**Kick-off: delta-robot packaging cell**

An integrator who fits out packing rooms, one customer at a time, wants a compact cell from us: a four-axis delta picker in a guarded stand over a short belt conveyor. It moves small flat packs between a tray on the belt and a tray beside it. An operator loads and removes trays through doors at the front. We expect 60 a year.

**Work**
- 2 kg payload at the tool flange.
- 120 packs of 0.1 kg a minute: 25 mm up, 300 mm across, 25 mm down, and back.
- Turn a pack by up to 180° on the way; place it within 1 mm.
- Serve 700 mm of belt, and a tray centred about 200 mm in front of the belt's middle.
- If the tool hits a tray, no arm may break.

**Fits**
- Trays 190 × 170 mm; belt at 0.4 m/s, its top 900 ± 10 mm above the floor.
- Customers' grippers: bore for a 22 mm spigot, M4 screws on a 30 mm circle. Cups: G1/8.
- 230 V, 3.3 kW; air at 5 bar; M16 floor anchors. The control cabinet is separate.

**Room**
- Floor space 1,550 mm wide by 1,750 mm deep with the doors shut; 2,400 mm high; 700 kg at most.
- Dry packing room, 5 to 35 °C, wiped down daily.

**Safety and service**
- With the doors shut, nobody standing outside may reach the moving arms. Opening a door stops them. ISO 10218-2 applies.
- Any of the robot's drives must be changeable with the robot's head left hanging.

**Cost and shop**
- Factory cost €25,000 without the cabinet.
- We are machine builders. Tooling for the whole cell may cost €10,000, and our saw cuts sheet to 1,300 mm.

# The design

## What 120 packs a minute asks

A there-and-back cycle lasts 0.5 s. Stopping at each corner at 8 g (78 m/s²), one stroke takes 2(2√(0.025/78) + √(0.3/78)) = 0.20 s. Two take 0.39 s, which leaves 0.11 s for gripping and dropping. Peak speed is √(78 × 0.3) = 4.8 m/s.

I allow 10 g with 0.1 kg and 5 g with 2 kg. At 5 g the payload alone pulls with 2 × 49 = 98 N, or 34 Nm when square to a 350 mm arm.

## Arms that fit the floor space

Shoulders lie 200 mm from the centre. Upper arms are 350 mm, rods 800 mm, and the platform's balls sit 55 mm out. A level arm puts its elbow at 550 mm and its nose near 570 mm, inside a side pane at 637 mm. A 450 mm arm with the same 67 mm of room would make a guard centred on the robot 200 mm wider: 1,578 mm overall, over the limit.

The far corner of the belt field is √(350² + 90²) = 361 mm out. With the cup 78 mm above the belt there, one arm rises to 32°; its limit is 35°.

## Main choices

| Question | Chosen | Alternative | Why it loses |
|---|---|---|---|
| Tool rotation | Motor in the head, telescopic shaft | Motor on the platform | Motor and reducer weigh 1.5 kg; at 10 g that adds 150 N |
| Rod joints | Open ball cups held by springs | Closed rod ends | A crash has no release before the rod buckles |
| Rods | High-modulus carbon tube 12 × 1 mm | Aluminium, same size | Buckles at 570 N; work asks about 780 N |
| Head | Sand-cast housing and lid | Milled from billet | A round blank of 675 × 282 mm weighs 270 kg, mostly chips; cost decides |
| Stand | Welded steel tube | Aluminium, same section | One third of the stiffness; 700 kg leaves room for steel |

## Joints meant to let go before the rods break

Two springs at each end of a rod pair pull the cups on to 16 mm balls. Each gives 23 + 2.15 × (107 − 79) = 83 N. With friction 0.1 a cup should hold 1,070 N at 43° of swing and 1,630 N square. The rod buckles at π² × 230,000 × 527 / 800² = 1,870 N, so at that friction the joint opens first. Dry acetal on steel is often nearer 0.2: a friction angle of 11.3° against a seat that starts at 11.5°, which all but locks the cup. The holding forces and the 780 N in work are estimates still to be tested.

Acetal rings in the cups run dry on polished stainless balls. The springs take up the play, which helps placing accuracy.

## Drives

| | Shoulders, three | Tool |
|---|---|---|
| Needed | About 215 Nm at the edge of the robot's reach, estimate to be tested | 1.5 Nm: a 2 kg pack 150 mm square, 180° in 0.25 s |
| Motor | 3.2 Nm × 31 = 99 Nm before losses; 92 rated, 270 peak | 3 Nm rated, 5 peak |
| Reducer | 31:1, 140 Nm rated, 420 at a stop | 5:1, 40 Nm |
| Speed | 580°/s | 2,500°/s |
| Brake | 4 × 31 = 124 Nm | None |

In mid-field an elbow moves at about 0.8 of the platform's speed. At 580°/s it makes 3.5 m/s, so the platform is held to 3.5 / 0.8 = 4.4 m/s instead of 4.8. Over 300 mm that costs about 1 ms.

The motors are frameless kits in turned housings. A shoulder drive is 177 mm long with brake and encoder. The reducer's own bearings carry the arm. The 215 Nm needed exceeds its 140 Nm rating, so its life under such peaks must be worked out from the maker's data, and a larger one fitted if it falls short. Eight M5 screws hold its flange. Polyurethane buffers stop each arm 2° past its working range.

## A shaft that follows the platform

The telescope must span 475 to 1,146 mm between its universal joints, which is what the arms' buffers allow. One slide cannot more than double its length, so it has three sections and spans 474 to 1,148 mm. A keyed aluminium tube slides in an outer tube, and an 8 mm ball spline slides in that. The spline moves first, because two O-rings hold the tube.

Vacuum enters through a fixed sleeve into the hollow tool shaft, so the hose does not turn with the tool.

## Closing the cell

At 35° of rise an elbow's balls stand 1,778 + 350 sin 35° = 1,979 mm above the floor, near the guard's top, which is 2,055 mm high and 1,975 mm at the rear. A hand could reach over, so clear sheets form a roof. Above the hatches the stand stays open for service and venting, 184 × 413 mm, which would let an arm in. A steel cover screwed on the robot beams closes it: its 8 mm slots let warm air out and keep fingers over 200 mm from the arms, and its rear flap leaves a gap 20 mm high for the cabinet's leads. A steel deck closes the space below.

Guard frames are 40 mm slotted aluminium profile with 6 mm polycarbonate. The side panels stop 10 mm short of the guard's back, which keeps their panes at 1,298 mm for the saw. Hinge switches and two emergency stops bring the drives to rest before torque is cut.

## Conveyor

The belt is 180 mm wide for trays 170 mm across. A 90 mm drum motor saves an outside gearbox. Its 6 Nm gives 6 / 0.047 = 128 N; 10 kg of trays at friction 0.3 ask 29 N. Crowned rollers track the belt. Jack screws move the tail 5 mm in and 20 mm out. A measuring wheel under the return run reports belt travel.

## Materials and processes at 60 a year

| Pieces | Material | Process and what it asks |
|---|---|---|
| Stand | S235 tube, 73 mm wide × 4.8 and 54 × 3.2 mm, and plate | Tube sawn, plate laser cut; welded, powder coated; rivet nuts afterwards |
| Housing, lid | A356 | Sand cast: 1.2° draft, 10 to 12 mm walls, 26 mm at the shoulder drives, seats milled |
| Guard frames | 6063-T6 profile | Sawn, drilled; no dies |
| Panes, roof | Polycarbonate | Sawn flat sheet |
| Deck, hatch cover, conveyor plates | S235 | Laser cut, some bent |
| Hubs, elbows, platform | 6061-T6 | Milled, anodised |
| Rod sockets | 7075-T6 | Turned, milled |
| Arm and rod tubes | Carbon fibre | Bought, bonded |
| Ball studs, tool shaft | Stainless 303 | Turned |
| Motor housings; shafts | 6061-T6; 42CrMo4 | Turned; seats ground on the shafts |
| Cup rings, bushes | Acetal | Turned; no mould |

Reducers, motor kits, brakes, encoders, spline, universal joints, drum motor, hinges and switches are bought.

## Leads, assembly and service

Motor and encoder leads end in two plugs under the head's middle hatch, with loops that let it lift. Ejector, valves, brake board and battery hang from a second hatch. A 6 mm hose follows one arm and rod, with a loop at each joint. Cell cables run in clamps under the rails to a rear terminal box.

Weld and coat the stand, then fit the roof. Hoist the finished head under its mounting plate and bolt it from above with three M16 bolts. Add arms, telescope, platform and rods, then conveyor, deck and guard. The hatch cover goes on last, over the cabinet's leads; these have elbow plugs, as it lies 68 mm above the sockets.

With its arm off, a shoulder drive draws out through its seat and is unplugged outside. With the telescope and the hatch cover off, the tool drive's 86 mm flange passes up through the 126 mm hatch.

## Check against the brief

- **Payload 2 kg:** met at the flange in slow moves, where 20 N on a level 350 mm arm asks 7 Nm of the 92 Nm rated; 5 g is to be tested, as it relies on friction in the rods' cups. The 40 mm suction cup carries 2 kg only slowly; heavy packs need their own gripper.
- **120 a minute; 1 mm placing:** to be tested.
- **180° turn:** met; 1.5 Nm against 3 Nm rated, and a turn within the 0.20 s stroke peaks at 1,800°/s against 2,500°/s.
- **Field:** met; 32° of rise against 35°. The front tray's far corner lies nearer, √(145² + 291²) = 325 mm out, and lower.
- **Crash:** not met at friction 0.2, where the rod breaks first; to be tested. The cups rely on friction: without it they hold an estimated 480 N at full swing, less than the 780 N in work. Springs, seat angle and rods must be worked out together, to hold in work without friction and still open before a rod breaks; stiffer rods may add moving weight, and stronger springs press harder on the dry cups, whose wear must then be tested.
- **Trays and belt:** met; 180 mm wide, 902 mm high, 0.4 m/s.
- **Tool, cup and anchor fits:** met for cups, with G1/8, and for M16 anchors, with 18 mm holes. Not met for grippers: the 22 mm spigot and the M4 threads on 30 mm fit, but a pressed dowel stands 3 mm out of the tool flange and keeps a gripper without a hole for it from seating. The dowel must become removable.
- **Supply:** met for 230 V and 5 bar, and for 3.3 kW by a cap. The motors' ratings alone add up to 3 × 1,000 + 200 + 60 = 3,260 W, before losses and the 24 V supply. These would take it past the limit, so the controller holds the four servo drives' draw from the mains to 2,900 W together. With 115 W for the drum motor and 140 W for the 24 V unit that makes 3,155 W, and leaves 145 W for the controller. What the cap costs in pace is to be tested.
- **Size:** met; 1,378 × 1,562 × 2,160 mm over stop buttons, feet and roof screws, against 1,550 × 1,750 × 2,400 mm.
- **Mass:** met on an estimate of 605 kg against 700 kg.
- **Reach from outside:** to be tested at every gap, with the doors shut. The hatch cover keeps hands out of the opening above the head, and comes off with six screws for service.
- **Door stop and ISO 10218-2:** the stop is to be tested; the standard is not met yet. One arm driven down alone could hit the guard without leaving its own range; the controller must prevent it through safety-rated limits on the platform's position, taken from all three arms. Where these limits lie, with room to stop before the guard, and which drives and encoders are rated for them must be worked out; they may be dearer.
- **Room and wiping:** to be tested. The head is sealed, without a fan, and sheds heat only through its casting.
- **Drive change:** met by the openings above; a shoulder's 98 mm motor passes its 100 mm seat.
- **Cost:** not costed; bought parts and shop hours must be priced against €25,000. Castings, stock profile, flat sheet and welded tube serve it.
- **Tooling:** not costed; quotes are needed to compare with €10,000. Sand patterns and drill jigs replace moulds and dies.
- **Saw:** met; every pane has one side under 1,300 mm.

## Open points

The model that follows has none of these yet.

- Release waits for: the reworked cups, springs and rods, the safety-rated limits, a removable tool dowel, reducers shown to last at 215 Nm.

design.py (build123d, millimetres) builds the pieces and their assembly, and ends with product, the parts list, where each made piece names the folder of its shop programs. Part 1 of 5:

FILE: design.py
"""Four-axis delta picker in a guarded stand, over a belt conveyor."""
import math
from collections import defaultdict, namedtuple
from contextlib import contextmanager
from functools import cache

from build123d import *


# ---- stand: welded square tube ----
STAND_W, STAND_D, STAND_H = 1240, 1330, 2055
POST, TUBE_WALL, TUBE_R = 73.025, 4.76, 7
MID_TOP = 691
VENT_D, VENT_Z = 10, 322  # the front right post's vent looks forward; the others' look back
REAR_TOP, REAR_BEAM_H = 1975, 95.25
CROWN_H, CROWN_D = 95.25, 347
BRACE, BRACE_WALL, BRACE_R = 53.975, 3.175, 5
BRACES = {"Brace": (280, 21.5, STAND_H - POST), "Long brace": (400, 25, STAND_H - POST), "Rear brace": (240, 21.5, REAR_TOP - REAR_BEAM_H)}  # run, lean, height of the head
FOOT_W, FOOT_D, FOOT_T = 190, 245, 15.88
FOOT_OUT, FOOT_FORWARD = 8, 22
ANCHOR_D, ANCHOR_IN, ANCHOR_Y = 18, 34, (-56, 92)
CAP_T = 3.04
SENSOR_ARM_L, SENSOR_ARM_Z, SENSOR_PITCH = 275, 905, 25.4
MOUNT_R, MOUNT_T, MOUNT_PAD, MOUNT_TIP = 264, 15.88, 60, 100  # three M16 at 120 degrees
NOTCH_W, NOTCH_END, BOLT_SLEEVE = 184, 95, (23.812, 3.175)  # the notch leaves both hatches free from above
DOWEL, DOWEL_IN, DOWEL_SLIP = (6, 16), 15.5, 6.1  # two beside the bolts locate the lid on the housing, and two the head on the stand
DOWEL_ROOM, DOWEL_FLOAT = 10, 1  # the mount plate has one hole and one slot for them, which lets their pitch be out by this either way
MOUNT_CLAMPS = ((190, -130), (190, 130))  # these holes hold it on the mill
RIVET_NUTS, RIVET_SHANK, SINK = {6: (9, 19), 8: (11, 21)}, 11, 0.6  # long grip, for walls of 3 to 5.5: body and length, the shank that folds, the small head's countersink
STAND_EARTH = (170, -20)

# ---- guard: 40 x 40 slotted profile ----
PROFILE, PROFILE_R, PROFILE_BORE = 40, 3, 6.8
SLOT_W, SLOT_LIP, SLOT_ROOM, SLOT_DEPTH, SLOT_FLOOR = 6.5, 3, 18, 10, 9
PANE_T, PANE_GRIP = 6, 9.2  # a pane has 1.6 of room to grow
GUARD_LOW = 610
SIDE_GUARD_Y = 15  # the side panels end 10 short of the back, for panes of the 1300 that the saw takes
JOINT_SINK, CORE_SINK, CORE_HOLE = 12, 10.5, 7.4
FRONT_FIX, SIDE_FIX = (-390, 0, 390), (-420, 420)
DOOR_GAP = 4
HINGE_Z, HINGE_H, HINGE_T, HINGE_LEAF, HINGE_PITCH = 605, 50, 8, 32, 30
HANDLE_PITCH, HANDLE_OUT = 128, 38
SWITCH_SIZE, SWITCH_X, SWITCH_FIX = (86, 50, 32), 589, (556, 584)
SWITCH_GRIP, SWITCH_PIN = 10, (3, 14)  # a switch's shaft slips into the hinge, and is pinned there
MAGNET_D, MAGNET_H, MAGNET_AT, MAGNET_GAP = 8, 12, -220, 0.3  # a door opens with about 30 N
BOX_SIZE, BOX_X, BOX_PITCH = (200, 60, 70), -200, 224
STOP_BOX, STOP_BOX_Z, STOP_BOX_BACK, STOP_BOX_PITCH = (40, 100, 38), 1330, 38, 80  # the operator's stop button, round the corner from the left door

# ---- deck: two sheets under the rails close the guarded space from below ----
DECK_T, DECK_LAP, DECK_POST_GAP = 1.52, 26, 2
DECK_SEAM, DECK_LIP = 1, 30  # they meet under the conveyor, each with a lip turned down
DECK_FIX_IN, DECK_FIX_Y, DECK_HOLE = 14, (60, 470), 9  # the wide holes take up the weldment's scatter
GROMMET_HOLE, GROMMET_IN, GROMMET_Y = 10, 14, (500, 520, 540)
LANES, LANE, LANE_OUT, LANE_DROP = 5, 7, 46, 5  # cables under the rails, outside the deck's edge
SIDE_CLAMPS, REAR_CLAMPS, INNER_CLAMPS, INNER_LANE_Z = (-505, -180, 145, 470), (-420, 0, 210, 420), (250, 420), 665

# ---- roof: clear sheets close the top, so that no hand reaches over the guard to the elbows ----
ROOF_GAP, ROOF_EDGE, ROOF_HOLE = 6, 20, 9  # to the stand, and beyond the screws; the wide holes take up the weldment's scatter and the sheets' growth
ROOF_RAIL_FIX, ROOF_PLATE_FIX, ROOF_BOLT_HOLE = (185, 555), (205, 100), 30  # the last clears the mount bolt's head
ROOF_BEAM_FIX, ROOF_CROWN_FIX, UPSTAND_FIX = (400, 555), (-510, 0, 510), (-510, -170, 170, 510)
HATCH_COVER_BACK, HATCH_COVER_FIX = 130, (-290, -90, 110)  # a steel cover on the robot beams closes the opening above the hatches
COVER_VENT, COVER_VENT_GRID, LEAD_MOUTH = (70, 8), (84, 20, 2, 19), (80, 18)  # its slots, and the way out for the cabinet's leads

# ---- conveyor ----
BELT_Z, BELT_W, BELT_T = 902, 180, 2
DRUM_D, DRUM_X, DRUM_AXLE, DRUM_FLATS = 90, 552, 20, 14
TAIL_D, TAIL_X, TAIL_BORE, TAIL_AXLE_D = 50, -560, 25.4, 15.875
ROLLER_L, BED_W = 186, 192
ROLLER_CROWN = 0.8  # both rollers taper by this on their outer quarters, which tracks the belt
SIDE_T, SIDE_TOP, SIDE_STEP = 4.76, 896, (500, 808)
SIDE_ENDS, SIDE_TAB = (-595, 630), (-626, 736)
COVER, WINDOW_SCREW = (12, 205, 758, 858), (276, 880)
COVER_T, COVER_FIX_IN, WINDOW = 1.52, 9, (30, 187, 776, 826)  # the cover's screws, and the cleaning hole behind it
BED_ENDS, BED_T, BED_LEG, BED_FIX, BED_FIX_Z = (-528, 498), 2.66, 74, (-436, -95, 238), 856
BEARER_W, BEARER_H, BEARER_X, BEARER_FIX_Z, BEARER_BOLT_Y = 38.1, 88.9, 586, 748, 50
HEAD_PLATE, HEAD_T, HEAD_FIX, HEAD_FIX_Z = (310, 612, 811, 893), 9.53, (340, 480), 848
TAKE_UP, TAKE_UP_FIX = (104, 26), (46, 60)
TAKE_UP_IN, TAKE_UP_OUT = 5, 20  # 2 % of the belt's length
JACK_X, JACK_SIZE, JACK_PITCH = 108, (16, 38), 22  # the belt's tensioners
BED_EARTH = (-380, 856)
CLINCH_HOLE = 8.7  # self-clinching nut M6
BRACKET_T, BRACKET_R, BRACKET_FIX, BRACKET_FIX_Z = 6.35, 23, (372, 420), 878
END_SENSOR, END_SENSOR_D, END_SENSOR_L, END_SENSOR_Y = (508, 920), 30, 60, 94  # it looks across the belt's end, from outside the trays' lane
WHEEL_D, WHEEL_W, WHEEL_X, WHEEL_Y, WHEEL_SHAFT = 200 / math.pi, 12, 520, 78, 6  # the measuring wheel runs under the belt's return
WHEEL_ARM, WHEEL_ARM_W, WHEEL_SWING, WHEEL_SPRING_AT = 70, 32, 4, 20  # its arm's spring presses it on with 12 N
WHEEL_SPRING, WHEEL_SPRING_SPAN, ANCHOR_PIN, ANCHOR_GROOVE = (9, 1.3), 100, 4, 2.8
PIVOT_D, PIVOT_L, PIVOT_BUSH, ANCHOR_H = 8, 10, 10, 9
SHELF_X, SHELF_W, SHELF_D, SHELF_Z, SHELF_T = 50, 200, 200, 850, 3.42
SHELF_RISE, SHELF_DROP, SHELF_FIX, SHELF_FIX_Z = 44, 44, (-70, 70), 882
TRAY, TRAY_GROOVES, TRAY_PITCH, TRAY_GROOVE_D, TRAY_X = (190, 170, 22), 5, 36, 19.05, 18
TRAY_SENSOR, TRAY_SENSOR_D, TRAY_SENSOR_L = (-168, -141, 862), 18, 90  # it looks along the conveyor at the end of the shelf's tray, 33 away
ANGLE_X, ANGLE_T, ANGLE_SIZE, ANGLE_FIX = -160, 1.9, (50, 56, 30), (18, 40)  # its bracket: foot, leg and height
SENSOR_LEAD, SENSOR_CLAMP = (-172, 803), (-380, 760)  # its lead goes through the front side
TRAY_Y, TRAY_PINS = -105, (-54, 54)  # two screw heads locate the tray on the shelf

# ---- delta kinematics ----
SHOULDER_Z, HEAD_TURN = 1778, -4
SHOULDER_R, UPPER_ARM, ROD, PLATFORM_R, BALL_SPAN = 200, 350, 800, 55, 100
ARM_UP, ARM_RANGE = 10, (35, -105)
# Within these ranges the controller keeps the platform in its working cylinder, 1100 across and from 590 to 840 under the shoulders, and clear of guard and conveyor.
# The telescope then leans 43 degrees at most; in length it follows the arms to all their buffers.
ELBOW_DROP = 30
LEGS = (0, 120, 240)

# ---- housing and lid, from the shoulder plane; x along an arm, y along its drive ----
RIM, FLOOR, LID_TOP, WALL, DRAFT = 178, 30, 228, 12, 1.2
SEAT_WALL, LID_WALL = 26, 10
PLAN, PLAN_R = ((122, 43), (304, 43), (298, 185), (120, 318)), (20, 28, 130, 56)
# height, how far in, and how far the lobe's tip is drawn back from the next arm
BOX_ROWS = ((30, 10, 90), (34, 3.5, 86), (44, 0, 75), (60, 0, 51), (82, 0, 18), (110, 0, 0))
ROOM_ROWS = ((42, 9, 84), (46, 3, 80), (55, 0, 70), (69, 0, 50), (90, 0, 18), (117, 0, 0))
# height, outer and inner half width, outer and inner shoulder, tip, slope of the skin
BULGE_ROWS = ((46, 98, 103, 180, 215, 265, 0), (28, 97.5, 102, 178, 208, 261, 2), (10, 96.5, 100.5, 175.5, 200, 256, 3), (-25, 93.5, 96, 169, 184, 241, 12), (-55, 86, 86, 158, 166, 213, 30),
              (-78, 68, 68, 142, 150, 182, 48), (-93, 46, 46, 124, 130, 152, 65), (-101, 25, 25, 105, 109, 122, 80), (-104, 13, 13, 94, 96, 104, 90))
BULGE_R, BULGE_STEP = (22, 26, 110, 50, 70), 1.5
RECESS_D, RECESS_TOP_D, WRIST_FLOOR = 190, 72, 14
SEAT_Y, SEAT_D = 52, 128
BOSS_D, BOSS_ANGLE = 44, 64
LID_FIX = ((160, 57), (265, 57))
STOP_R, STOP_PAST, STOP_Y, STOP_D, STOP_L, STOP_BOSS = 82, 2, -6, 16, 90, 32  # the hub's flats meet the buffers 2 degrees past each end of the arm's range
BUFFER_D, BUFFER_L = 32, 48
ZERO_R, ZERO_D, ZERO_DEPTH = 70, 6, 16  # a gauge pin through the hub into the housing zeroes each shoulder
BUTTON_AT, EARTH_AT = (55, 135), (-56, 0)
GLAND_AT, GLAND_LEAN = (287.5, 100, -41), 14.5  # near the middle of the arm's swing
BAND_H, BAND_T, CLIP_ALONG, CLIP_PITCH = 30, 5, 0.42, 56
HATCH_D, HATCH_RIM, HATCH_TOP, HATCH_T = 156, 15, 246, 6.35
GASKET_T, GASKET_SHUT = 3, 2  # as cut and as squeezed
SOCKET_Y, AIR_X, PANEL_PLUG = 49, 14, (24, 25)
BOARD, BOARD_FIX, BOARD_T = (100, 70), (90, 60), 1.6
BOARD_PLUGS = {1: (-28, 27), 2: (-28, -27), 3: (-9, -27), 4: (10, -27), 5: (29, -27), 6: (28, 27)}
GEAR_AT = (195, 144)  # the middle of a lobe; ejector, board and battery hang from a hatch in the front one
CARRIER, CARRIER_FIX, SPACER_H = (101.6, 9.525, 150), (-38, 0, 38), 6
EJECTOR, EJECTOR_Z, EJECTOR_PITCH, BOARD_Z = (90, 56, 24), -85, 70, -47
BATTERY, BATTERY_Z, BATTERY_PITCH = (58, 36, 18), -119, 50

# ---- drives: frameless motor on a flange planetary reducer; z from the output face ----
Drive = namedtuple("Drive", "name ratio out_d out_l pilot out_circle out_screw out_count nose_d nose_z flange_d flange_z flange_t fix_circle fix_screw fix_count "
                            "body_d body_z spigot_d motor_d motor_l front_wall clamp_d clamp_screw stator_d stator_l winding_gap rotor_d rotor_seat input_d front rear shield_t brake_l")
SHOULDER = Drive("Shoulder", 31, 63, 32, 31.5, 50, 6, 7, 90, 6, 124, 16, 8, 112, 5, 8, 100, 72, 50, 98, 66, 11, 36, 5, 85, 48, 2, 50, 22, 14, "6003", "6002", 9, 19)  # its stator lies midway, with the same air between each end winding and the earthed metal
WRIST = Drive("Wrist", 5, 40, 20, 20, 31.5, 5, 4, 64, 4, 86, 18, 5, 79, 4, 8, 68, 48, 28, 68, 60, 9, 26, 4, 55, 32, 3, 30, 12, 8, "6900", "688", 8, 0)
BEARINGS = {"6003": (17, 35, 10, 22.8), "6002": (15, 32, 9, 20.4), "6001": (12, 28, 8, 17.1), "6900": (10, 22, 6, 13.8), "6901": (12, 24, 6, 15.8), "688": (8, 16, 5, 10.6)}
BRAKE_D, BRAKE_CIRCLE, BRAKE_BORE = 66, 59, 12
# The rear bearing locates a rotor. The front one slides in its seat, and a wave spring behind it preloads both and takes up scatter and growth.
WAVE_SPRINGS = {"6003": (28.3, 0.45, 2), "6900": (16.9, 0.3, 1.6)}  # bore, strip, working height
WAVES, WAVE_PRESS, BEARING_FLOAT = 3, 0.2, 0.015
FLANGE_DOWEL, HUB_DOWEL = (5, 16, 8), (6, 16, 6)  # diameter, length and head of the diamond pins that clock a shoulder's reducer in the housing, and the hub on the reducer
DIAMOND_LAND, DIAMOND_UNDER = 1.2, 0.03  # they are set in retaining compound, with the head's two lands across the line to the pilot, which lets that distance be out by 0.08 either way
TIE_HOLE, TIE_DEPTH = 4.3, 17  # four long M4 from the shield hold a motor on its reducer, so that either can be changed
CLAMP_W, CLAMP_SUNK, CLAMP_SLIT = 12, 3.5, 1.5  # the reducer's slit hub, which grips the motor's shaft
PLUG_R, PLUG_ANGLE = 41, 202.5  # a shoulder motor's socket looks backward, so that the whole drive draws out through its seat, and is unplugged outside
PLUG_D, PLUG_H, PLUG_OUT = 13, 29.5, 17  # push-pull, without a nut; its elbow stands clear above the brake
ENCODER_D, ENCODER_L, ENCODER_CIRCLE, ENCODER_BORE = 44, 11, 52, 8

# ---- arms ----
HUB_R, HUB_W, HUB_FACE, HUB_POCKET, HUB_FLOOR = 38, 56, 46, 63, 16
HUB_NECK = 68  # across the corners of the solid square neck, which takes the buffers
CAP_GROOVE = (64.4, 13.3, 3)  # diameter, depth of its lip, width
CAP_SKIRT, CAP_WALL, CAP_FINGERS, CAP_SLOT, CAP_NOTCH = 18, 1.5, 12, 5.6, (33, 1.2)  # on with 30 N, off with 50 N by a blade in the notch
ARM_D, ARM_BORE, ARM_START, ARM_END, ARM_GRIP, ARM_HOLLOW = 54, 50, 82, 318, 40, 42
CLOCK_D, CLOCK_L, CLOCK_AT = 4, 8, 5  # a dowel in each spigot enters a notch in the tube, and sets the studs parallel to the shoulder
ELBOW_END, ELBOW_NOSE, LUG_W, LUG_R = 368, 22, 40, 12
BALL_D, NECK_D, STUD_COLLAR, STUD_FLATS, STUD_THREAD = 16, 8, 16, 13, 18
STUD_SCREW, STUD_RELIEF = 10, (7.7, 3, 1)  # tightened to 15 Nm, the collar stays seated as the rod pushes and pulls; the thread's rounded relief: diameter, width, radius
SOCKET_R, SOCKET_SHANK, SOCKET_L, SOCKET_GRIP = 13.5, 13, 48, 25
CUP_RING_D, CUP_RING_Y = 19, (1.6, 7)  # the seat starts 11.5 degrees off the ball's equator: with friction 0.1 it holds 1630 N square and 1070 N at 43 degrees of swing, against 780 N in work; the rod buckles at 1870 N
CUP_RING_BORE = 11  # the seat ends in this bore, which leaves a land at the ring's back
ROD_D, ROD_BORE = 12, 10
SPRING_AT, SPRING_OUT, SPRING_D, SPRING_WIRE, SPRING_HOOK = 30, 10.5, 11, 1.6, 9
PIN_D, PIN_L, CIRCLIP = 4, 33, (3.2, 7, 0.6)  # retaining washer DIN 6799: groove, outside, thickness
BUSH_D, BUSH_W, BUSH_ROOT, BUSH_PLAY = 9, 7.6, 7.2, 0.1  # each hook lies in an acetal bush, which turns on the pin as the rod swings
HOSE_D, ARM_CLIP_AT, ROD_CLIPS_AT = 6, 230, (300, 590)

# ---- platform and tool, from the plane of the lower balls ----
PLATFORM_T, PLATFORM_HUB, PLATFORM_TIP, PLATFORM_HOLE = 20, 54, 67, (37, 14)
SLEEVE_D, SLEEVE_FLANGE, SLEEVE_PILOT, SLEEVE_CIRCLE, SLEEVE_END, PORT_Z, PORT_X = 34, 48, 18, 39, -118, -90, 15.8
SPINDLE_D, SPINDLE_TOP, SPINDLE_BORE, SEAL_SPAN = 12, 18, 5, 20
SEAL_GROOVE = (15.5, 2.4)  # the rings stand in the sleeve, squeezed 11 %, and the shaft turns in them
VACUUM_GROOVE, VACUUM_PORT = 5, 3  # the groove between them is the sleeve's too, so the shaft keeps its section but for one small hole
TOOL_ZERO_Z, TOOL_PIN, TOOL_PIN_ANGLE = -50, (3, 10), 22.5  # a gauge pin through the sleeve zeroes the tool; a dowel in the flange clocks it
FLANGE_D, FLANGE_Z, FLANGE_PILOT, FLANGE_CIRCLE = 38, -127, 22, 30  # tool flange: 22 g6 spigot, 8 x M4 on 30
STEM_D, STEM_END, CUP_D, CUP_H = 40, -158, 40, 33  # this cup takes flat packs, to 0.2 kg at 5 g and 2 kg slowly; heavier work has its own gripper on the flange

# ---- telescope: a ball spline in a tube, which slides in plastic bearings and on plastic keys in an outer tube ----
UPPER_JOINT_Z, WRIST_OUT_Z, STUB_T = 50, 108, 9  # so low, the tube clears bellies and buffers at 43 degrees of tilt
YOKE_D, YOKE_L, YOKE_BORE, YOKE_GRIP, YOKE_PIN = 20, 24, 8, 11, 3  # universal joint DIN 808, 20 x 48
OUTER_D, OUTER_WALL, TELESCOPE_D, TELESCOPE_WALL = 22.225, 1.24, 19.05, 2.41
TELESCOPE_SHUT, OUTER_STROKE, SPLINE_OUT = 474, 342, 6  # the joints' centres lie 474 to 1148 apart; the arms' buffers allow 475 to 1146
SPLINE_D, SPLINE_NUT, NUT_PITCH, DISC_D, DISC_T, BUMPER = 8, (15, 25), 27, 14.05, 8, (14, 8.4, 10)  # grease lies between the two nuts; the soft bumpers take the tube along
PLUG_COLLAR, PLUG_GRIP, PLUG_SEAT, PLUG_HOLLOW = 3, 10, (20.1, 16), (14, 7)
KEY_W, KEY_L, KEY_H, KEY_AT, KEYWAY = 3, 28, 2.65, 17, (3.05, 1.2)
KEY_COLLAR, COLLAR_LIP, MOUTH_BUSH = (25, OUTER_D + 0.08, 42), (20, 2), (19.3, 10)  # the collar's outside, bore and length on the tube; its lip and the bush in it, each bore and length; the bush's bore allows for its press fit and the tube's coat
STRIP, STRIP_AT = (6.3, 1.5, 16.6), 1.5  # the tube's upper bearing: width, thickness, groove
DRAG_GROOVE, DRAG_AT = (17.2, 2), (10.5, 14)  # two O-rings hold the tube with 30 N, so that the spline does the sliding until it reaches a bumper

EDGE_BREAK = 0.3  # of the cut edges that a hand meets on deck, feet, mount plate and guard; not drawn
BOND, K5 = 0.025, 0.008  # play of a seat that is bonded with retaining compound; grip of a bearing on its shaft
PITCH = {3: 0.5, 4: 0.7, 5: 0.8, 6: 1, 8: 1.25, 10: 1.5, 12: 1.75, 16: 2}
G18 = (9.728, 0.907)  # pipe thread G1/8

# ---- sizes that follow ----
sin, cos, tan = (lambda a, f=f: f(math.radians(a)) for f in (math.sin, math.cos, math.tan))
X, Y, Z = Vector(1, 0, 0), Vector(0, 1, 0), Vector(0, 0, 1)
FROM_BASE, FROM_TOP = (Align.CENTER, Align.CENTER, Align.MIN), (Align.CENTER, Align.CENTER, Align.MAX)
POST_X, POST_Y = (STAND_W - POST) / 2, (STAND_D - POST) / 2
CROSS_L, SIDE_L = STAND_W - 2 * POST, STAND_D - 2 * POST
BEAM_X, BEAM_L = MOUNT_R * cos(60), STAND_D - CROWN_D
DECK_Z, DECK_X, DECK_Y = MID_TOP - POST, CROSS_L / 2 + DECK_LAP, SIDE_L / 2 + DECK_LAP
CROWN_BACK, UPSTAND_Z = CROWN_D - STAND_D / 2, REAR_TOP - PROFILE / 2
GUARD_H, REAR_GUARD_H = STAND_H - GUARD_LOW, REAR_TOP - GUARD_LOW
GUARD_MID, SILL_Z = GUARD_LOW + GUARD_H / 2, GUARD_LOW + PROFILE / 2
GUARD_X, GUARD_Y = (STAND_W + PROFILE) / 2, (STAND_D + PROFILE) / 2
SIDE_GUARD_L, REAR_RAIL_L = STAND_D + 2 * SIDE_GUARD_Y, STAND_W - 2 * PROFILE
DOOR_W, DOOR_H = STAND_W / 2 - 1.5 * DOOR_GAP, GUARD_H - 2 * PROFILE - 2 * DOOR_GAP
HINGE_X, HINGE_Y = (STAND_W - DOOR_GAP) / 2, -STAND_D / 2 - PROFILE - HINGE_T
HINGE_FIX = (PROFILE + DOOR_GAP) / 2
SWITCH_PIN_Z = (GUARD_H - HINGE_H + SWITCH_GRIP) / 2 - HINGE_Z
DRUM_Z, TAIL_Z = BELT_Z - BELT_T - DRUM_D / 2, BELT_Z - BELT_T - TAIL_D / 2
SIDE_Y = BED_W / 2 + SIDE_T
RETURN_LEAN = math.degrees(2 * math.atan((DRUM_D - TAIL_D) / 2 / (DRUM_X - TAIL_X)))
WHEEL_Z = DRUM_Z - ((DRUM_D + WHEEL_D) / 2 + BELT_T + (WHEEL_X - DRUM_X) * sin(RETURN_LEAN)) / cos(RETURN_LEAN)
PIVOT_X, WHEEL_ARM_Y = WHEEL_X - WHEEL_ARM, SIDE_Y + HEAD_T + 0.2
ANCHOR_AT = (PIVOT_X + WHEEL_SPRING_AT, WHEEL_Z + WHEEL_SPRING_SPAN)
ELBOW_X = math.sqrt(UPPER_ARM ** 2 - ELBOW_DROP ** 2)
TUBE_UP = ARM_UP + math.degrees(math.asin(ELBOW_DROP / UPPER_ARM))
STOP_ANGLES = [end + TUBE_UP - ARM_UP + s * (STOP_PAST + math.degrees(math.asin((HUB_W + BUFFER_D) / 2 / STOP_R))) for s, end in zip((1, -1), ARM_RANGE)]
ELBOW_AT = (SHOULDER_R + UPPER_ARM * cos(ARM_UP), UPPER_ARM * sin(ARM_UP))
PLATFORM_Z = ELBOW_AT[1] - math.sqrt(ROD ** 2 - (ELBOW_AT[0] - PLATFORM_R) ** 2)
STUD_L = (BALL_SPAN - LUG_W) / 2
PAD_TOP = STAND_H - MOUNT_T - SHOULDER_Z
WRIST_SEAT = WRIST_OUT_Z + WRIST.flange_z
LOWER_JOINT_Z = PLATFORM_Z + SPINDLE_TOP + YOKE_L
TELESCOPE_TOP = UPPER_JOINT_Z - YOKE_L - PLUG_COLLAR
MOUTH_L = MOUTH_BUSH[1] + COLLAR_LIP[1]
OUTER_L = TELESCOPE_SHUT - 2 * YOKE_L - PLUG_COLLAR - BUMPER[2] - MOUTH_L
TELESCOPE_L, NUTS_L = OUTER_L + MOUTH_L - PLUG_GRIP - 1, NUT_PITCH + SPLINE_NUT[1]
TELESCOPE_END = LOWER_JOINT_Z + YOKE_L + BUMPER[2] + SPLINE_OUT
OUTER_OUT = TELESCOPE_TOP - OUTER_L - MOUTH_L - TELESCOPE_END
SPLINE_L, SPLINE_STROKE = YOKE_GRIP + BUMPER[2] + TELESCOPE_L - DISC_T, TELESCOPE_L - DISC_T - BUMPER[2] - NUTS_L

# ---- modelling helpers ----
Bore = namedtuple("Bore", "at out d depth kind pitch through")
BORES = []  # the holes of the piece in hand, for the shop's programs


def ring(d, count, z=0, start=0):
    """Spots evenly spaced on a pitch circle."""
    return [(d / 2 * cos(start + 360 * k / count), d / 2 * sin(start + 360 * k / count), z) for k in range(count)]


def seats(spots, out):
    return [Plane(Vector(spot), z_dir=out).location for spot in spots]


def drill(spots, out, d, depth, kind="drill", through=True, pitch=0, turns=(0,)):
    """Holes from a face that looks along out, repeated at those turns about z; kind is drill, sunk, flat, pocket, bore, ream or tap."""
    bores = [Bore(Vector(swung(tuple(spot), a)), Vector(swung(tuple(out), a)), d, depth, kind, pitch, through) for a in turns for spot in spots]
    BORES.extend(bores)
    cutter = Solid.make_cylinder(d / 2, depth)
    if kind == "tap" and not through:
        cutter = cutter.fuse(Solid.make_cylinder(round(d - pitch, 1) / 2, depth + 3 * pitch))
    if kind == "ream" and not through:
        cutter = cutter.fuse(Solid.make_cylinder(d / 2 - 0.1, depth + 2))
    if kind in ("drill", "sunk") and not through:
        cutter = cutter.fuse(Solid.make_cone(d / 2, 0, d / 2 / tan(59), Plane.XY.offset(depth)))
    if kind == "sunk":
        cutter = cutter.fuse(Solid.make_cone(d / 2 + SINK, d / 2, SINK))
    with Locations(*[Plane(b.at, z_dir=-b.out).location for b in bores]):
        add(cutter, clean=False, mode=Mode.SUBTRACT)


def tap(spots, out, d, depth, through=False, pitch=None, turns=(0,)):
    drill(spots, out, d, depth, "tap", through, pitch or PITCH[d], turns)


def counterbore(spots, out, d, depth, turns=(0,)):
    drill(spots, out, d, depth, "flat", False, turns=turns)


def clearance(screw):
    return {3: 3.4, 4: 4.5, 5: 5.5, 6: 6.6, 8: 9, 10: 11, 16: 17.5}[screw]


def contour(corners):
    """A turned outline as (radius, z, arc radius) from corners (diameter, z, chamfer, radius of the arc that leads here)."""
    corners = [(*c, 0, 0)[:4] for c in corners]
    points = []
    for k, (d, z, edge, arc) in enumerate(corners):
        here = Vector(d / 2, z)
        if edge:
            ends = [here + (Vector(n[0] / 2, n[1]) - here).normalized() * edge for n in (corners[k - 1], corners[(k + 1) % len(corners)])]
            points += [(p.X, p.Y, 0) for p in ends]
        else:
            points.append((here.X, here.Y, arc))
    return points


def half_section(corners):
    points = contour(corners)
    with BuildSketch(Plane.XZ) as sketch:
        with BuildLine():
            for a, b in zip(points[-1:] + points, points):
                RadiusArc(a[:2], b[:2], -b[2]) if b[2] else Line(a[:2], b[:2])
        make_face()
    return sketch.sketch


def turned(corners):
    with BuildPart() as piece:
        revolve(half_section(corners), Axis.Z)
    return piece.part


def sleeve(outer, bore, z0, z1):
    return turned([(bore, z0), (outer, z0), (outer, z1), (bore, z1)])


def outline(points, radii, z=0):
    """A polygon with round corners, at height z."""
    arcs = []
    for k, r in enumerate(radii):
        a, b, c = (Vector(*points[j % len(points)], z) for j in (k - 1, k, k + 1))
        u, v = (a - b).normalized(), (c - b).normalized()
        half = u.get_angle(v) / 2
        arcs.append((b + u * (r / tan(half)), b + (u + v).normalized() * (r / sin(half) - r), b + v * (r / tan(half))))
    edges = []
    for r, arc, after in zip(radii, arcs, arcs[1:] + arcs[:1]):
        if r:
            edges.append(Edge.make_three_point_arc(*arc))
        edges.append(Edge.make_line(arc[2], after[0]))
    return Wire(edges)


def inset(points, by):
    """The polygon with each side moved in by its own distance."""
    moved = []
    for k in range(len(points)):
        a, b, c = (Vector(*points[j % len(points)]) for j in (k - 1, k, k + 1))
        u, v = (b - a).normalized(), (c - b).normalized()
        shift = (v * by[k - 1] - u * by[k]) / (u.X * v.Y - u.Y * v.X)
        moved.append((b.X + shift.X, b.Y + shift.Y))
    return moved


def swung(point, angle):
    return (point[0] * cos(angle) - point[1] * sin(angle), point[0] * sin(angle) + point[1] * cos(angle), *point[2:])


# ---- stand ----
def tube(w, h, length, wall=TUBE_WALL, r=TUBE_R):
    """Box tube along x, centred."""
    with BuildPart() as piece:
        with BuildSketch(Plane.YZ):
            RectangleRounded(w, h, r)
            RectangleRounded(w - 2 * wall, h - 2 * wall, r - wall, mode=Mode.SUBTRACT)
        extrude(amount=length / 2, both=True)
    return piece.part


def make_post():
    with BuildPart() as piece:
        add(tube(POST, POST, STAND_H - FOOT_T))
        drill([(VENT_Z - (STAND_H + FOOT_T) / 2, 0, POST / 2)], Z, VENT_D, TUBE_WALL + 1)
    return piece.part


def make_low_rail():
    return tube(POST, POST, CROSS_L)


# a rail's length and height, its fixings for the guard, and their height above its middle
RAILS = {"Sill rail": (CROSS_L, POST, FRONT_FIX, SILL_Z - MID_TOP + POST / 2), "Front top rail": (CROSS_L, POST, FRONT_FIX, (POST - PROFILE) / 2),
         "Rear sill rail": (CROSS_L, POST, FRONT_FIX, SILL_Z - MID_TOP + POST / 2), "Rear beam": (CROSS_L, REAR_BEAM_H, FRONT_FIX, (REAR_BEAM_H - PROFILE) / 2),
         "Conveyor rail": (SIDE_L, POST, SIDE_FIX, SILL_Z - MID_TOP + POST / 2), "Side top rail": (SIDE_L, POST, SIDE_FIX, (POST - PROFILE) / 2)}


def rail_nuts(name):
    """A rail's rivet nuts as (thread, spots, the way their face looks): for the guard, the deck, the conveyor and the earth wire."""
    _, _, fixings, z = RAILS[name]
    deck = lambda along: (6, [(x, POST / 2 - DECK_FIX_IN, -POST / 2) for x in along], -Z)
    more = {"Sill rail": [deck(FRONT_FIX)], "Rear sill rail": [deck(FRONT_FIX), (6, [(*STAND_EARTH, -POST / 2)], -Z)],
            "Conveyor rail": [deck([s * y for s in (-1, 1) for y in DECK_FIX_Y]), (8, [(s * BEARER_BOLT_Y, POST_X - BEARER_X, POST / 2) for s in (-1, 1)], Z)]}
    return [(6, [(x, -POST / 2, z) for x in fixings], -Y), *more.get(name, [])]


def rail(name):
    with BuildPart() as piece:
        add(tube(POST, RAILS[name][1], RAILS[name][0]))
        for d, spots, out in rail_nuts(name):
            drill(spots, out, RIVET_NUTS[d][0], TUBE_WALL + 1, "sunk")
    return piece.part


def make_sill_rail():
    return rail("Sill rail")


def make_rear_sill_rail():
    return rail("Rear sill rail")


def make_front_top_rail():
    return rail("Front top rail")


def roof_nut_holes(spots, out):
    drill(spots, out, RIVET_NUTS[6][0], TUBE_WALL + 1, "sunk")


def make_rear_beam():
    with BuildPart() as piece:
        add(rail("Rear beam"))
        roof_nut_holes([(x, POST / 2, UPSTAND_Z - REAR_TOP + REAR_BEAM_H / 2) for x in UPSTAND_FIX], Y)
    return piece.part


def make_side_top_rail():
    """It fits either side; the crown covers the roof's hole at its front end."""
    with BuildPart() as piece:
        add(rail("Side top rail"))
        roof_nut_holes([(s * y, 0, POST / 2) for s in (-1, 1) for y in ROOF_RAIL_FIX], Z)
    return piece.part


def make_conveyor_rail():
    return rail("Conveyor rail")


def brace_corners(name):
    """The brace in side view: its long edge starts on the post at x = 0."""
    run, lean, _ = BRACES[name]
    return [(0, -BRACE / 2), (run / sin(lean), -BRACE / 2), (run / sin(lean) - BRACE * tan(lean), BRACE / 2), (BRACE / tan(lean), BRACE / 2)]


def brace(name):
    (foot, head, *_), lean = brace_corners(name), BRACES[name][1]
    with BuildPart() as piece:
        add(tube(BRACE, BRACE, 2 * STAND_W, BRACE_WALL, BRACE_R))
        split(bisect_by=Plane(foot, z_dir=(sin(lean), -cos(lean), 0)))
        split(bisect_by=Plane(head, z_dir=(-cos(lean), -sin(lean), 0)))
    return piece.part


def make_brace():
    return brace("Brace")


def make_long_brace():
    return brace("Long brace")


def make_rear_brace():
    return brace("Rear brace")


def make_crown_beam():
    with BuildPart() as piece:
        add(tube(POST, CROWN_H, STAND_W - 2 * CAP_T))
        roof_nut_holes([(x, 0, CROWN_H / 2) for x in ROOF_CROWN_FIX], Z)
    return piece.part


def make_crown_tie():
    return tube(POST, CROWN_H, CROWN_D - 2 * POST)


def make_robot_beam():
    with BuildPart() as piece:
        add(tube(POST, POST, BEAM_L))
        bolts = [s * MOUNT_R * sin(60) - CROWN_D / 2 for s in (-1, 1)]
        drill([(x, 0, POST / 2) for x in bolts], Z, 24, POST)  # for the bolt sleeves
        roof_nut_holes([(y - CROWN_D / 2, 0, -POST / 2) for y in ROOF_BEAM_FIX], -Z)
        roof_nut_holes([(y - CROWN_D / 2, 0, POST / 2) for y in HATCH_COVER_FIX], Z)
    return piece.part


def make_bolt_sleeve():
    return sleeve(BOLT_SLEEVE[0], BOLT_SLEEVE[0] - 2 * BOLT_SLEEVE[1], 0, POST)


def make_riser():
    return tube(POST, POST, STAND_H - REAR_TOP)


def make_sensor_arm():
    with BuildPart() as piece:
        add(tube(BRACE, BRACE, SENSOR_ARM_L, BRACE_WALL, BRACE_R))
        tap([(SENSOR_ARM_L / 2 - 40 + s * SENSOR_PITCH / 2, -BRACE / 2, 10) for s in (-1, 1)], -Y, 3, BRACE_WALL, True)
    return piece.part


def cap(w, h, r=TUBE_R):
    with BuildPart() as piece:
        with BuildSketch():
            RectangleRounded(w, h, r)
        extrude(amount=CAP_T)
    return piece.part


def make_post_cap():
    return cap(POST, POST)


def make_crown_cap():
    return cap(POST, CROWN_H)


def make_arm_cap():
    return cap(BRACE, BRACE, BRACE_R)


def make_foot():
    with BuildPart() as piece:
        with BuildSketch():
            RectangleRounded(FOOT_W, FOOT_D, 4)
            with Locations(*[(FOOT_W / 2 - ANCHOR_IN, y) for y in ANCHOR_Y]):
                Circle(ANCHOR_D / 2, mode=Mode.SUBTRACT)
        extrude(amount=FOOT_T)
    return piece.part


def mount_dowels():
    return ring(2 * (MOUNT_R - DOWEL_IN), 3, 0, 60)[::2]


def make_mount_plate():
    with BuildPart() as piece:
        with BuildSketch():
            corners = [swung((MOUNT_R + MOUNT_PAD, s * MOUNT_TIP), 60 + leg) for leg in LEGS for s in (-1, 1)]
            add(Face(outline(corners, [30] * 6)))
            with Locations((0, NOTCH_END)):
                RectangleRounded(NOTCH_W, 2 * MOUNT_R, 30, align=(Align.CENTER, Align.MAX), mode=Mode.SUBTRACT)
        extrude(amount=MOUNT_T)
        drill(ring(2 * MOUNT_R, 3, MOUNT_T, 60), Z, clearance(16), MOUNT_T)
        hole, slot = mount_dowels()
        drill([hole], -Z, DOWEL_SLIP, MOUNT_T, "sunk")
        drill([(x, y, 0) for x, y in MOUNT_CLAMPS], -Z, clearance(6), MOUNT_T)
        tap([(s * x, y, MOUNT_T) for s in (-1, 1) for x, y in roof_plate_spots()], Z, 6, MOUNT_T, True)
        with BuildSketch(), Locations(slot):
            SlotCenterToCenter(2 * DOWEL_FLOAT, DOWEL_SLIP, rotation=90)
        extrude(amount=DOWEL_ROOM, mode=Mode.SUBTRACT)
        chamfer(piece.faces().sort_by(Axis.Z)[0].inner_wires().sort_by_distance(slot)[0].edges(), SINK)
    return piece.part


# ---- deck: a sheet runs along +y from the seam, and its upper face lies at z = 0 ----
def deck_outline(start):
    """From that y; it is notched round the two posts."""
    x, y = CROSS_L / 2 - DECK_POST_GAP, SIDE_L / 2 - DECK_POST_GAP
    half = [(DECK_X, start), (DECK_X, y), (x, y), (x, DECK_Y)]
    radii = (0, 3, 3, 3)
    return Face(outline([*half, *[(-x, y) for x, y in half[::-1]]], (*radii, *radii[::-1])))


def deck_spots(z):
    return [*[(x, SIDE_L / 2 + DECK_FIX_IN, z) for x in FRONT_FIX], *[(s * (CROSS_L / 2 + DECK_FIX_IN), y, z) for s in (-1, 1) for y in DECK_FIX_Y]]


def grommet_spots(z):
    return [(s * (CROSS_L / 2 - GROMMET_IN), y, z) for s in (-1, 1) for y in GROMMET_Y]


def make_front_deck():
    t, edge = DECK_T, DECK_SEAM / 2
    flat_from = edge + 4 * t
    with BuildPart() as piece:
        extrude(deck_outline(flat_from), t, -Z)
        with BuildSketch(Plane.YZ):
            corners = [(flat_from, 0), (edge, 0), (edge, -DECK_LIP), (edge + t, -DECK_LIP), (edge + t, -t), (flat_from, -t)]
            add(Face(outline(corners, (0, 2 * t, 0, 0, t, 0))))
        extrude(amount=DECK_X, both=True)
        drill(deck_spots(0), Z, DECK_HOLE, t)
    return piece.part


def make_rear_deck():
    with BuildPart() as piece:
        add(make_front_deck())
        drill(grommet_spots(0), Z, GROMMET_HOLE, DECK_T)
    return piece.part


def grommet(panel):
    """The panel lies under z = 0; the tapered lip is pushed through it."""
    return turned([(5.2, -panel - 2), (GROMMET_HOLE, -panel - 2), (12, -panel), (GROMMET_HOLE, -panel), (GROMMET_HOLE, 0), (14, 0), (14, 2, 1), (5.2, 2)])


# ---- roof: a sheet lies about z = 0 ----
def roof_sheet(corners, spots):
    with BuildPart() as piece:
        with BuildSketch():
            Polygon(*corners, align=None)
        extrude(amount=PANE_T / 2, both=True)
        drill([(x, y, PANE_T / 2) for x, y in spots], Z, ROOF_HOLE, PANE_T)
    return piece.part


def oblong(left, front, right, back):
    return [(left, front), (right, front), (right, back), (left, back)]


def roof_rail_spots():
    return [(POST_X, s * y) for s in (-1, 1) for y in ROOF_RAIL_FIX if s * y > CROWN_BACK]


def roof_plate_spots():
    return [(ROOF_PLATE_FIX[0], s * ROOF_PLATE_FIX[1]) for s in (-1, 1)]


def roof_beam_spots(*sides):
    return [(s * BEAM_X, y) for s in sides for y in ROOF_BEAM_FIX]


def roof_crown_spots(*sides):
    return [(x, s * (CROWN_D - POST) / 2) for s in sides for x in ROOF_CROWN_FIX]


def upstand_spots():
    return [(x, 0) for x in UPSTAND_FIX]


def mount_edge(x):
    """The y of a line that runs a gap behind the mount plate's slanted rear edge."""
    return ((MOUNT_R + MOUNT_PAD) * cos(60) + MOUNT_TIP * sin(60) + ROOF_GAP + x * cos(60)) / sin(60)


def make_side_roof():
    """It lies on a side top rail, the mount plate and the upstand; the left one is turned over."""
    with BuildPart() as piece:
        add(roof_sheet(oblong(BEAM_X + POST / 2 + ROOF_GAP, CROWN_BACK + ROOF_GAP, POST_X + ROOF_EDGE, SIDE_L / 2 - DECK_POST_GAP), roof_rail_spots() + roof_plate_spots()))
        drill([(MOUNT_R, 0, PANE_T / 2)], Z, ROOF_BOLT_HOLE, PANE_T, "pocket")
    return piece.part


def make_middle_roof():
    """Under the robot beams, behind the mount plate; the hatches stay free from above."""
    x, back = BEAM_X + ROOF_EDGE, SIDE_L / 2 - PANE_T - ROOF_GAP
    return roof_sheet([(-x, mount_edge(-x)), (x, mount_edge(x)), (x, back), (-x, back)], roof_beam_spots(-1, 1))


def make_crown_roof():
    x, y = CROSS_L / 2 + ROOF_EDGE, (CROWN_D - POST) / 2 + ROOF_EDGE
    return roof_sheet(oblong(-x, -y, x, y), roof_crown_spots(-1, 1))


def make_roof_upstand():
    """On the rear beam's inner face, up to the robot beams; it closes the slot under the roof."""
    x = CROSS_L / 2 - ROOF_GAP
    return roof_sheet(oblong(-x, -ROOF_EDGE, x, STAND_H - UPSTAND_Z), upstand_spots())


def hatch_cover_spots(z, *sides):
    return [(s * BEAM_X, y, z) for s in sides for y in HATCH_COVER_FIX]


def make_hatch_cover():
    """Its underside lies at z = 0, on the robot beams; a flap at the rear closes the channel between them."""
    t, front, back = DECK_T, CROWN_BACK + ROOF_GAP, HATCH_COVER_BACK
    flat_to, drop = back - 4 * t, POST - DECK_POST_GAP
    x = BEAM_X + POST / 2 - TUBE_R
    with BuildPart() as piece:
        with BuildSketch():
            add(Face(outline(oblong(-x, front, x, flat_to), [3] * 4)))
            with Locations((0, (front + flat_to) / 2)), GridLocations(*COVER_VENT_GRID):
                SlotOverall(*COVER_VENT, mode=Mode.SUBTRACT)
        extrude(amount=t)
        with BuildSketch(Plane.YZ):
            corners = [(flat_to, 0), (back - t, 0), (back - t, -drop), (back, -drop), (back, t), (flat_to, t)]
            add(Face(outline(corners, (0, t, 0, 0, 2 * t, 0))))
        extrude(amount=BEAM_X - POST / 2 - DECK_POST_GAP, both=True)
        with Locations((0, back, -drop)):
            Box(LEAD_MOUTH[0], 6 * t, 2 * LEAD_MOUTH[1], mode=Mode.SUBTRACT)
        drill(hatch_cover_spots(t, -1, 1), Z, DECK_HOLE, t)
        drill(ring(2 * MOUNT_R, 3, t, 60)[2:], Z, ROOF_BOLT_HOLE, t, "pocket")
    return piece.part


# ---- guard ----
def profile_outline():
    top, flank = PROFILE / 2, (SLOT_ROOM - SLOT_FLOOR) / 2
    half = [(SLOT_W / 2, top), (SLOT_W / 2, top - SLOT_LIP), (SLOT_ROOM / 2, top - SLOT_LIP), (SLOT_ROOM / 2, top - SLOT_DEPTH + flank), (SLOT_FLOOR / 2, top - SLOT_DEPTH)]
    side = [(top, top), *half, *[(-x, y) for x, y in half[::-1]]]
    return outline([swung(p, a) for a in (0, 90, 180, 270) for p in side], [PROFILE_R, *[0] * 10] * 4)


@cache
def profile(length):
    """Guard profile along z, centred; -y is the outside of the guard."""
    with BuildPart() as piece:
        with BuildSketch():
            add(Face(profile_outline()))
            Circle(PROFILE_BORE / 2, mode=Mode.SUBTRACT)
        extrude(amount=length / 2, both=True)
    return piece.part


@cache
def upright(length):
    """Its ends are drilled from +x for the screws that draw the rails on."""
    with BuildPart() as piece:
        add(profile(length))
        spots = [(PROFILE / 2, 0, s * (length - PROFILE) / 2) for s in (-1, 1)]
        counterbore(spots, X, 14, JOINT_SINK)
        drill(spots, X, clearance(8), PROFILE)
    return piece.part


def sink_core(heights, out):
    """Holes across the profile; the screws' heads pass the slot's lips and bear on the core."""
    spots = [out * (PROFILE / 2) + Z * z for z in heights]
    counterbore(spots, out, 12, CORE_SINK)
    drill(spots, out, CORE_HOLE, PROFILE)


def guard_rail(length, fixings=()):
    with BuildPart() as piece:
        add(profile(length))
        for s in (-1, 1):
            tap([(0, 0, s * length / 2)], Z * s, 8, 25)
        if fixings:
            sink_core(fixings, -Y)
    return piece.part


def tap_core(heights, out, d):
    """Threads across the profile's core, from the floor of the slot that looks along out."""
    tap([out * (PROFILE / 2 - SLOT_DEPTH) + Z * z for z in heights], out, d, PROFILE - 2 * SLOT_DEPTH, True)


HINGE_HOLES = [s * HINGE_Z + k * HINGE_PITCH / 2 for s in (-1, 1) for k in (-1, 1)]


def make_front_upright():
    with BuildPart() as piece:
        add(upright(GUARD_H))
        tap_core(HINGE_HOLES, -Y, 5)
        sink_core([0], -Y)
    return piece.part


def make_side_upright():
    with BuildPart() as piece:
        add(upright(GUARD_H))
        tap_core([0], X, 6)
    return piece.part


def make_rear_upright():
    return upright(REAR_GUARD_H)


def make_front_rail():
    with BuildPart() as piece:
        add(guard_rail(STAND_W, FRONT_FIX))
        tap_core([s * z for s in (-1, 1) for z in SWITCH_FIX], X, 5)
    return piece.part


def make_side_rail():
    return guard_rail(SIDE_GUARD_L - 2 * PROFILE, [y - SIDE_GUARD_Y for y in SIDE_FIX])


def make_rear_rail():
    with BuildPart() as piece:
        add(guard_rail(REAR_RAIL_L, FRONT_FIX))
        tap_core([BOX_X + s * BOX_PITCH / 2 for s in (-1, 1)], -Y, 5)
    return piece.part


def make_hinge_stile():
    with BuildPart() as piece:
        add(upright(DOOR_H))
        tap_core(HINGE_HOLES, -Y, 5)
    return piece.part


def make_handle_stile():
    with BuildPart() as piece:
        add(upright(DOOR_H))
        sink_core([s * HANDLE_PITCH / 2 for s in (-1, 1)], Y)
    return piece.part


def make_door_rail():
    with BuildPart() as piece:
        add(guard_rail(DOOR_W - 2 * PROFILE))
        counterbore([(0, PROFILE / 2, MAGNET_AT)], Y, MAGNET_D + 0.1, MAGNET_H + MAGNET_GAP)
    return piece.part


def pane_size(frame_w, frame_h):
    return [size - 2 * PROFILE + 2 * PANE_GRIP for size in (frame_w, frame_h)]


def pane(frame_w, frame_h):
    with BuildPart() as piece:
        Box(*pane_size(frame_w, frame_h), PANE_T)
    return piece.part


def make_side_pane():
    return pane(SIDE_GUARD_L, GUARD_H)


def make_rear_pane():
    return pane(STAND_W, REAR_GUARD_H)


def make_door_pane():
    return pane(DOOR_W, DOOR_H)


def hinge_leaf(side, knuckles):
    """A leaf on that side of the pin (z); its back lies at y = HINGE_T."""
    with BuildPart() as piece:
        with Locations((side * (HINGE_LEAF + HINGE_T + 0.5) / 2, HINGE_T / 2)):
            Box(HINGE_LEAF - HINGE_T - 0.5, HINGE_T, HINGE_H)
        for z, height in knuckles:
            with Locations((0, 0, z)):
                Cylinder(HINGE_T - 0.5, height)
            with Locations((side * HINGE_T, HINGE_T / 2, z)):
                Box(2 * HINGE_T, HINGE_T, height)
        spots = [(side * HINGE_FIX, 0, s * HINGE_PITCH / 2) for s in (-1, 1)]
        counterbore(spots, -Y, 9.5, 5)
        drill(spots, -Y, clearance(5), HINGE_T)
    return piece.part

def make_hinge_frame_leaf():
    with BuildPart() as piece:
        add(hinge_leaf(1, [(0, 19.8)]))
        Cylinder(3.05, HINGE_H, mode=Mode.SUBTRACT)
    return piece.part


def make_hinge_door_leaf():
    with BuildPart() as piece:
        add(hinge_leaf(-1, [(s * 17.5, 15) for s in (-1, 1)]))
        Cylinder(3, 24)
        for s in (-1, 1):
            counterbore([(0, 0, s * HINGE_H / 2)], Z * s, 8.06, SWITCH_GRIP)
            drill([(0, HINGE_T, s * (HINGE_H - SWITCH_GRIP) / 2)], Y, SWITCH_PIN[0], 2 * HINGE_T)
    return piece.part


def make_handle():
    with BuildPart() as piece:
        with BuildSketch(Plane.YZ):
            add(Face(outline([(0, -75), (0, 75), (-HANDLE_OUT, 75), (-HANDLE_OUT, -75)], (0, 0, 14, 14))))
            add(Face(outline([(1, -54), (1, 54), (8 - HANDLE_OUT, 54), (8 - HANDLE_OUT, -54)], (0, 0, 8, 8))), mode=Mode.SUBTRACT)
        extrude(amount=11, both=True)
        counterbore([(0, 0, s * HANDLE_PITCH / 2) for s in (-1, 1)], Y, 6, 14)
    return piece.part


def door_switch(side):
    """The case, with its top at z = 0 and its shaft on z."""
    with BuildPart() as piece:
        with Locations((side * (SWITCH_X - HINGE_X), 10)):
            Box(*SWITCH_SIZE, align=FROM_TOP)
        fillet(piece.edges().filter_by(Axis.Z) + piece.edges().group_by(Axis.Z)[0], 7)
        counterbore([(0, 0, 0)], Z, 8.1, 20)
        spots = [(side * (x - HINGE_X), HINGE_T + PROFILE / 2, -SWITCH_SIZE[2]) for x in SWITCH_FIX]
        counterbore(spots, -Z, 9.5, 12)
        drill(spots, -Z, clearance(5), SWITCH_SIZE[2])
    return piece.part


def make_right_door_switch():
    return door_switch(1)


def make_left_door_switch():
    return door_switch(-1)


def make_switch_shaft():
    with BuildPart() as piece:
        add(sleeve(8, 0, -19.9, SWITCH_PIN_Z + SWITCH_GRIP / 2 - 0.5))
        drill([(0, 4, SWITCH_PIN_Z)], Y, SWITCH_PIN[0], 8)
    return piece.part


def gland_x(s, lane):
    """Where a lane's cable enters the terminal box."""
    return s * (BOX_SIZE[0] / 2 - 16 - 18 * lane)


def make_terminal_box():
    """With its stop button, a row of glands, and the socket for the cabinet's lead."""
    with BuildPart() as piece:
        Box(BOX_SIZE[0], BOX_SIZE[2], BOX_SIZE[1], align=FROM_BASE)
        fillet(piece.edges().filter_by(Axis.Z), 6)
        Box(BOX_PITCH + 16, 20, 4, align=FROM_BASE)
        drill([(s * BOX_PITCH / 2, 0, 4) for s in (-1, 1)], Z, clearance(5), 4)
        add(turned([(0, BOX_SIZE[1]), (22, BOX_SIZE[1]), (22, 76), (40, 76), (40, 84, 3), (0, 84)]))
        with Locations(*seats([(gland_x(s, lane), BOX_SIZE[2] / 2, 30) for s in (-1, 1) for lane in range(LANES)], Y)):
            add(turned([(0, 0), (15, 0), (15, 14, 3), (5.2, 14), (5.2, 1), (0, 1)]))
        with Locations(*seats([(22 - BOX_SIZE[0] / 2, 0, BOX_SIZE[1])], Z)):
            add(turned([(0, 0), (28, 0), (28, 16, 1), (22, 16), (22, 4), (0, 4)]))
    return piece.part


def stop_box_spots(z):
    return [(0, s * STOP_BOX_PITCH / 2, z) for s in (-1, 1)]


def make_stop_button():
    """A slim case with a gland at its lower end, and a flange for the guard's profile."""
    _, tall, deep = STOP_BOX
    with BuildPart() as piece:
        with Locations((-STOP_BOX_BACK, 0, 0)):
            Box(*STOP_BOX, align=FROM_BASE)
            fillet(piece.edges().filter_by(Axis.Z), 5)
            add(turned([(0, deep), (22, deep), (22, deep + 12), (36, deep + 12), (36, deep + 20, 3), (0, deep + 20)]))
        with BuildSketch(), Locations((12 - STOP_BOX_BACK / 2, 0)):
            RectangleRounded(STOP_BOX_BACK + 8, tall - 4, 5)
        extrude(amount=4)
        drill(stop_box_spots(4), Z, clearance(5), 4)
        with Locations(*seats([(-STOP_BOX_BACK, -tall / 2, 12)], -Y)):
            add(turned([(0, 0), (15, 0), (15, 14, 3), (5.2, 14), (5.2, 1), (0, 1)]))
    return piece.part


def make_slot_nut():
    """The profile's face lies at z = 0."""
    with BuildPart() as piece:
        with Locations((0, 0, -SLOT_LIP)):
            Box(12, 20, 4.5, align=FROM_TOP)
            Box(SLOT_W - 0.2, 20, SLOT_LIP - 0.5, align=FROM_BASE)
        drill([(0, 0, 0)], Z, 5, SLOT_DEPTH)
    return piece.part


def make_cable_clamp():
    with BuildPart() as piece:
        Box((LANES + 0.5) * LANE, 12, LANE_DROP + 4, align=FROM_TOP)
        drill([((k - (LANES - 1) / 2) * LANE, 6, -LANE_DROP) for k in range(LANES)], Y, 5.4, 12)
    return piece.part


def make_light_sensor():
    with BuildPart() as piece:
        Box(34, 20, 12, align=FROM_BASE)
        drill([(s * SENSOR_PITCH / 2, 0, 12) for s in (-1, 1)], Z, clearance(3), 12)
    return piece.part


# ---- conveyor: the plates are drawn in side view, at their heights ----
BED_NUTS = [*[(x, BED_FIX_Z) for x in BED_FIX], *[(x, HEAD_FIX_Z) for x in HEAD_FIX], *[(TAIL_X + x, TAIL_Z) for x in TAKE_UP_FIX],
            *[(TAIL_X + JACK_X, TAIL_Z + s * JACK_PITCH / 2) for s in (-1, 1)]]
OWN_NUTS = {-1: [*[(SHELF_X + x, SHELF_FIX_Z) for x in SHELF_FIX], WINDOW_SCREW], 1: [BED_EARTH]}  # in the front and the rear leg only
